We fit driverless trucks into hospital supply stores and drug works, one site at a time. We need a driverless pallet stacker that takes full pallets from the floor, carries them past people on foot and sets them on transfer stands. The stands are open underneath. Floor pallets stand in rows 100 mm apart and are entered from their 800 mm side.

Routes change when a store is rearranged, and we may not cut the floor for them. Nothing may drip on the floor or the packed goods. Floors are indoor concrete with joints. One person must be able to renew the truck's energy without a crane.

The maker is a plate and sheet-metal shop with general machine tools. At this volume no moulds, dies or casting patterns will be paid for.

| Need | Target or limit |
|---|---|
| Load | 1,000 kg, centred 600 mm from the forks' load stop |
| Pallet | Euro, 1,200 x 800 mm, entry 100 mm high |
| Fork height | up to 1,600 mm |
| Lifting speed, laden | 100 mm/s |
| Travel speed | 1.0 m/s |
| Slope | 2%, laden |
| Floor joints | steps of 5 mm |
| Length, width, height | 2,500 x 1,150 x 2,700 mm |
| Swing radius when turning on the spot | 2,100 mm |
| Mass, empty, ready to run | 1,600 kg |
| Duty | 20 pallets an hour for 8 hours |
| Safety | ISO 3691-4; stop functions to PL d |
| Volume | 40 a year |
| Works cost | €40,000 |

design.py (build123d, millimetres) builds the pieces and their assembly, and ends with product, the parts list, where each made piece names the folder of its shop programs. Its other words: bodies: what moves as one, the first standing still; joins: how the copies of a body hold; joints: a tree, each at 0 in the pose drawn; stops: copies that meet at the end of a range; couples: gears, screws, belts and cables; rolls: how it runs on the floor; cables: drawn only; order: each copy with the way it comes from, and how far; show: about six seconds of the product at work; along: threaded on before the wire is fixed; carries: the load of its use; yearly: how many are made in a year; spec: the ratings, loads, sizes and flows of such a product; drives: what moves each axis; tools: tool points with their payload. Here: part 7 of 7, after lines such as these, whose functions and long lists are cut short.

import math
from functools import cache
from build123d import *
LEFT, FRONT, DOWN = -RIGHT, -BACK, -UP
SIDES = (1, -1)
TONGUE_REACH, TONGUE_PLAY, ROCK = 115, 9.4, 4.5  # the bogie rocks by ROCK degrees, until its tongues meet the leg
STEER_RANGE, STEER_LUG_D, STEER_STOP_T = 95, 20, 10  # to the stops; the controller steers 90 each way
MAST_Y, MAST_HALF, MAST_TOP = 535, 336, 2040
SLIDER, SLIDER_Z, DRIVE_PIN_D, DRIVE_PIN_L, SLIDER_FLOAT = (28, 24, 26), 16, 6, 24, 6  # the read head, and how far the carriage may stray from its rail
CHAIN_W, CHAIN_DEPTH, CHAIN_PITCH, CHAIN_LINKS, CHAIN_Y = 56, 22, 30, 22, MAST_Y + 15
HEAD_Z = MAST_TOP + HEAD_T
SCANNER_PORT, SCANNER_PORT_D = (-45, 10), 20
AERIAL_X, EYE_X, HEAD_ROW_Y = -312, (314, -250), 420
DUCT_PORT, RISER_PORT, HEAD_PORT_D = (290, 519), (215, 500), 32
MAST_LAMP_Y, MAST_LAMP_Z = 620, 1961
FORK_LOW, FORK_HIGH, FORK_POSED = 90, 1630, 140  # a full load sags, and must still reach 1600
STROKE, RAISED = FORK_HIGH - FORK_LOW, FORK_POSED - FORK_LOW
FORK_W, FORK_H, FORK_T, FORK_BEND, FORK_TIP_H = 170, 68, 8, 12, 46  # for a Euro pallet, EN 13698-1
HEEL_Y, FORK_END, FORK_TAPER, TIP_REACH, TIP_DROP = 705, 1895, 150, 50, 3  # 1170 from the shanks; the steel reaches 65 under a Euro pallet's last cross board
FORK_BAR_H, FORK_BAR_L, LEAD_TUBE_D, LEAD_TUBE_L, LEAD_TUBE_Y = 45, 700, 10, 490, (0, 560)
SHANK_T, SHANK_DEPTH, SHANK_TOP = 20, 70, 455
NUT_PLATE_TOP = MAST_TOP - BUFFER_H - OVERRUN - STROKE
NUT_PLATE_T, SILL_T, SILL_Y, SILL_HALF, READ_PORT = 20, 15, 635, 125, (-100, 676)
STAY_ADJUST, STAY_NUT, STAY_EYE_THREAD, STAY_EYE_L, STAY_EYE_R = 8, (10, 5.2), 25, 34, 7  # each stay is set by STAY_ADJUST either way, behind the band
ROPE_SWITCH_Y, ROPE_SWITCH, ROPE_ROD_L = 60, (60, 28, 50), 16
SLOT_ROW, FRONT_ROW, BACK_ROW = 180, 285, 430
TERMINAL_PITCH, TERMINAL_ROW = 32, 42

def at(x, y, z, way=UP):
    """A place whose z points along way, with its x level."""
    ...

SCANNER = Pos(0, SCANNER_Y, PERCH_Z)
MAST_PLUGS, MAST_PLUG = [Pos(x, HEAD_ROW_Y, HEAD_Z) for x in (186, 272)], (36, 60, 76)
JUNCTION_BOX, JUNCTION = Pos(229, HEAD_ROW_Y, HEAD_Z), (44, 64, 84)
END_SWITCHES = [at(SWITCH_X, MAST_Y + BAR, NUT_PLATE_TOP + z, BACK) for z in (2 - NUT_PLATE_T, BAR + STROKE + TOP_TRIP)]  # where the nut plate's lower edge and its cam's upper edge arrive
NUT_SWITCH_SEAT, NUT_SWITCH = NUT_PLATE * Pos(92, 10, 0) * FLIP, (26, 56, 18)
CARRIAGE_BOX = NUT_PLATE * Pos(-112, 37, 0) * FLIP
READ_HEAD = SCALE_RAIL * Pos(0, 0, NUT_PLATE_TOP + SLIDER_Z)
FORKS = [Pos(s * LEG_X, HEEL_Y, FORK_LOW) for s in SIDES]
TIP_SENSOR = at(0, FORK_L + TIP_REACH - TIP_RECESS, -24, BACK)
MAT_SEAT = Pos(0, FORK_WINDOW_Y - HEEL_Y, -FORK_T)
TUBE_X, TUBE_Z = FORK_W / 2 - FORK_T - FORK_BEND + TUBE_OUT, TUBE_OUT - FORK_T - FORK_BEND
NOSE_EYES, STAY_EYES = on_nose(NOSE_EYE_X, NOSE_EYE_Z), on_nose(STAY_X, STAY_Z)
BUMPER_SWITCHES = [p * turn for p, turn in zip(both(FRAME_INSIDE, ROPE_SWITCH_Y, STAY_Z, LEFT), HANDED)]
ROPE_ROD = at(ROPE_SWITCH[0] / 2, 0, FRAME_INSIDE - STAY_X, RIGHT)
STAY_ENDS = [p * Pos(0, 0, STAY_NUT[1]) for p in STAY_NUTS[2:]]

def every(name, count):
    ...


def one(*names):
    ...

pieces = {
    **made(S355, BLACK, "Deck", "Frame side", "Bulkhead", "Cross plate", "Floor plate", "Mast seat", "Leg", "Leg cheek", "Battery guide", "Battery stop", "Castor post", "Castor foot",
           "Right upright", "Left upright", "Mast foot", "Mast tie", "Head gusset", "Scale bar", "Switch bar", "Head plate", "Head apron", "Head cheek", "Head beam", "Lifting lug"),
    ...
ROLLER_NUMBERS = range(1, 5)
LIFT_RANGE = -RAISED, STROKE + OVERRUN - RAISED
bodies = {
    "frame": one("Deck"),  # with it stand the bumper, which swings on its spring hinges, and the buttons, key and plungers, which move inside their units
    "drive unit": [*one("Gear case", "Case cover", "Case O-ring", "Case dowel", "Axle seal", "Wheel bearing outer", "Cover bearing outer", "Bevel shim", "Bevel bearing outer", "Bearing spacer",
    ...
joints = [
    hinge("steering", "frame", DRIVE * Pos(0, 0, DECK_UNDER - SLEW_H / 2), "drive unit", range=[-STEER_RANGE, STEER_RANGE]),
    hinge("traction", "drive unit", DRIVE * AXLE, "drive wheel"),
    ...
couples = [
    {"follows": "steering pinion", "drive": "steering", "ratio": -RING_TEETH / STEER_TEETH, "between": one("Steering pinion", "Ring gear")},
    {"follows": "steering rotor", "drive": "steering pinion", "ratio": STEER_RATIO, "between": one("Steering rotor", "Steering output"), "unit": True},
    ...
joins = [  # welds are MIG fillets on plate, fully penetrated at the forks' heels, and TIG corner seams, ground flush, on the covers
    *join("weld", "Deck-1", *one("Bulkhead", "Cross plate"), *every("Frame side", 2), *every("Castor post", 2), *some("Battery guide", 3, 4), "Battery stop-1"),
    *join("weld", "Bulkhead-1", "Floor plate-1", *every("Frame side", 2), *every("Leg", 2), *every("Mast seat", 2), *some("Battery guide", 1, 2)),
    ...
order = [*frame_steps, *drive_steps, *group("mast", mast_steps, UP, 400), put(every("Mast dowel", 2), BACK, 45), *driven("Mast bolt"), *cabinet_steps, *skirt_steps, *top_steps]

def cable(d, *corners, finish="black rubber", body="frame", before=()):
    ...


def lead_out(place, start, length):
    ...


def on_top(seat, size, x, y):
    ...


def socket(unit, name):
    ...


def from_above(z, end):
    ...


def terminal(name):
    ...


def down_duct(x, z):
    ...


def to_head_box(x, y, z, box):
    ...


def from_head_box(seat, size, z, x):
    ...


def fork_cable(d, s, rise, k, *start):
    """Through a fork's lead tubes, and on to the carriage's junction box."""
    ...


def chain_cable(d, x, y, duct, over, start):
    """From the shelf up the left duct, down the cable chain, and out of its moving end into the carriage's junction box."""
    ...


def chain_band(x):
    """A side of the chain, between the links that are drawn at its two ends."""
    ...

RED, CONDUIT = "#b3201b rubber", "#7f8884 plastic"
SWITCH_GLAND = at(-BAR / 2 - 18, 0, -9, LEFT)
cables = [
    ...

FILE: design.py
    cable(4, *lead_out(END_SWITCHES[0] * SWITCH_GLAND, 0, 18), (143, 546, 2005), (160, 510, 2005), *to_head_box(-3, 8, 2005, on_top(JUNCTION_BOX, JUNCTION, -5, 15))),
    cable(4, *lead_out(END_SWITCHES[1] * SWITCH_GLAND, 0, 28), (133, 516, 1990), *down_duct(308, 2025), *from_above(1410, socket("safety", "top"))),
    cable(4, (MAST_HALF + 8, MAST_LAMP_Y - 33, 1980), (MAST_HALF + 8, 495, 1980), (260, 490, 1990), *to_head_box(0, -10, 1995, on_top(JUNCTION_BOX, JUNCTION, 0, -5))),
    cable(6, *from_head_box(MAST_PLUGS[0], MAST_PLUG, 64, 282), (282, FRONT_ROW + 70, 1440), (175, FRONT_ROW + 70, 1400), (175, FRONT_ROW - TERMINAL_ROW, 1320), *from_above(1320, terminal("lift brake"))),
    cable(6, *from_head_box(MAST_PLUGS[1], MAST_PLUG, 36, 298), *from_above(1380, socket("lift", "encoder"))),
    cable(7, *from_head_box(JUNCTION_BOX, JUNCTION, 50, 290), *from_above(1440, socket("computer", "head"))),
    cable(4, (-MAST_HALF - 8, MAST_LAMP_Y - 33, 1980), (-MAST_HALF - 8, 495, 1980), (-MAST_HALF + 4, 490, 2015), *down_duct(-326, 2015), *from_above(1430, socket("computer", "lamp"))),
    cable(4, (AERIAL_X, HEAD_ROW_Y, HEAD_Z - 15), (AERIAL_X, HEAD_ROW_Y, 2020), *down_duct(AERIAL_X, 2020), *from_above(1430, socket("radio", "aerial"))),
    cable(9, *lead_out(SCANNER * Pos(*SCANNER_PORT, 0), 5, -55), (-215, 365, 2265), (-225, 390, 2150), *down_duct(-DUCT_PORT[0], 2130), *from_above(1400, socket("computer", "scanner")), finish=CONDUIT),
    chain_cable(7, -6, 608, -301, 1415, socket("computer", "carriage")),
    chain_cable(5, 7, 630, -280, 1400, socket("safety", "carriage")),
    *(chain_band(s * (CHAIN_W / 2 - 7)) for s in SIDES),
    cable(4, *lead_out(READ_HEAD * at(-SLIDER[0] / 2, 18, 0, LEFT), 0, 32), (-126, 640, NUT_PLATE_TOP + SLIDER_Z), (*READ_PORT, NUT_PLATE_TOP + SLIDER_Z),
          (*READ_PORT, 390), (READ_PORT[0], CARRIAGE_BOX.position.Y + JUNCTION[1] / 2, 390), body="carriage"),
    cable(4, *lead_out(NUT_SWITCH_SEAT * at(0, -NUT_SWITCH[1] / 2, 12, FRONT), 0, 23), CARRIAGE_BOX * Pos(JUNCTION[0] / 2, -24, 12), body="carriage"),
    *(c for k, (s, fork) in enumerate(zip(SIDES, FORKS)) for c in (
        fork_cable(4, s, -1.6, k, *lead_out(fork * TIP_SENSOR, -45, -65), fork * Pos(-s * TUBE_X, LEAD_TUBE_Y[1] + LEAD_TUBE_L + 30, TUBE_Z - 1.6)),
        fork_cable(3, s, 2.2, k + 2, *(fork * MAT_SEAT * Pos(-s * x, y, z) for x, y, z in ((45, 38, 5), (53, 26, 5), (53, 8, -4), (TUBE_X, -20, TUBE_Z + FORK_T + 2.2)))))),
    *(cable(2, nut * Pos(0, 0, STAY_EYE_L + STAY_EYE_R), eye * Pos(0, 0, -1), switch * ROPE_ROD * Pos(0, 0, ROPE_ROD_L), finish="steel") for nut, eye, switch in zip(STAY_ENDS, STAY_EYES, BUMPER_SWITCHES)),
]

LOAD_CENTRE = (0, HEEL_Y + SHANK_DEPTH + 600, FORK_POSED)
product = {
    "name": "Laser-guided stacker AGV",
    "yearly": 40,
    "pieces": pieces,
    "bodies": bodies,
    "joins": joins,
    "joints": joints,
    "couples": couples,
    "stops": [
        {"joint": "lift", "at": LIFT_RANGE[0], "between": one("Carriage sill", "Buffer")},
        {"joint": "lift", "at": LIFT_RANGE[1], "between": ["Nut plate-1", "Buffer-3"]},
        *({"joint": "steering", "at": s * STEER_RANGE, "between": one("Steering lug", "Steering stop")} for s in SIDES),
        *({"joint": f"bogie {k}", "at": s * ROCK, "between": [f"Bogie link-{2 * k}", f"Leg-{k}"]} for k in (1, 2) for s in SIDES),
    ],
    "drives": [  # rated: the motor's torque times its gearing and their efficiency
        {"joint": "traction", "by": one("Traction stator", "Traction rotor"), "rated": 165, "peak": 400, "speed": 458, "brake": True},
        {"joint": "steering", "by": one("Steering motor", "Steering rotor"), "rated": 200, "peak": 400, "speed": 45, "brake": False},
        {"joint": "lift", "by": one("Lift motor", "Lift rotor"), "rated": 16000, "peak": 30000, "speed": 100, "brake": True},
        {"joint": "scanner", "by": one("Scanner body", "Scanner head"), "rated": 0.05, "peak": 0.1, "speed": 2160, "brake": False},
    ],
    "tools": [{"on": "Fork-1", "at": LOAD_CENTRE, "payload_kg": 1000}],
    "carries": [{"on": every("Fork", 2), "newtons": 9810}],
    "rolls": {"along": FRONT, "driven_by": "traction",
              "wheels": [["traction", "Drive tyre-1"], *([f"load roller {k}", f"Load roller-{k}"] for k in ROLLER_NUMBERS), *([f"castor wheel {k}", f"Castor wheel-{k}"] for k in (1, 2))]},
    "cables": cables,
    "order": order,
    "show": [
        {"move": {"lift": -RAISED, "scanner": 360}, "seconds": 0.6},
        {"move": {"traction": -360, "scanner": 1080}, "seconds": 1.4},
        {"move": {"lift": 1300, "scanner": 2160}, "seconds": 2},
        {"move": {"traction": 0, "lift": 100, "scanner": 3240}, "seconds": 2},
        {"move": {"steering": 80, "scanner": 3600}, "seconds": 0.8},
        {"move": {"steering": -40, "scanner": 3960}, "seconds": 0.8},
        {"move": {"steering": 0, "lift": 0, "scanner": 4320}, "seconds": 0.6},
    ],
    "spec": {"grams": 1400000, "volts": 48},
}
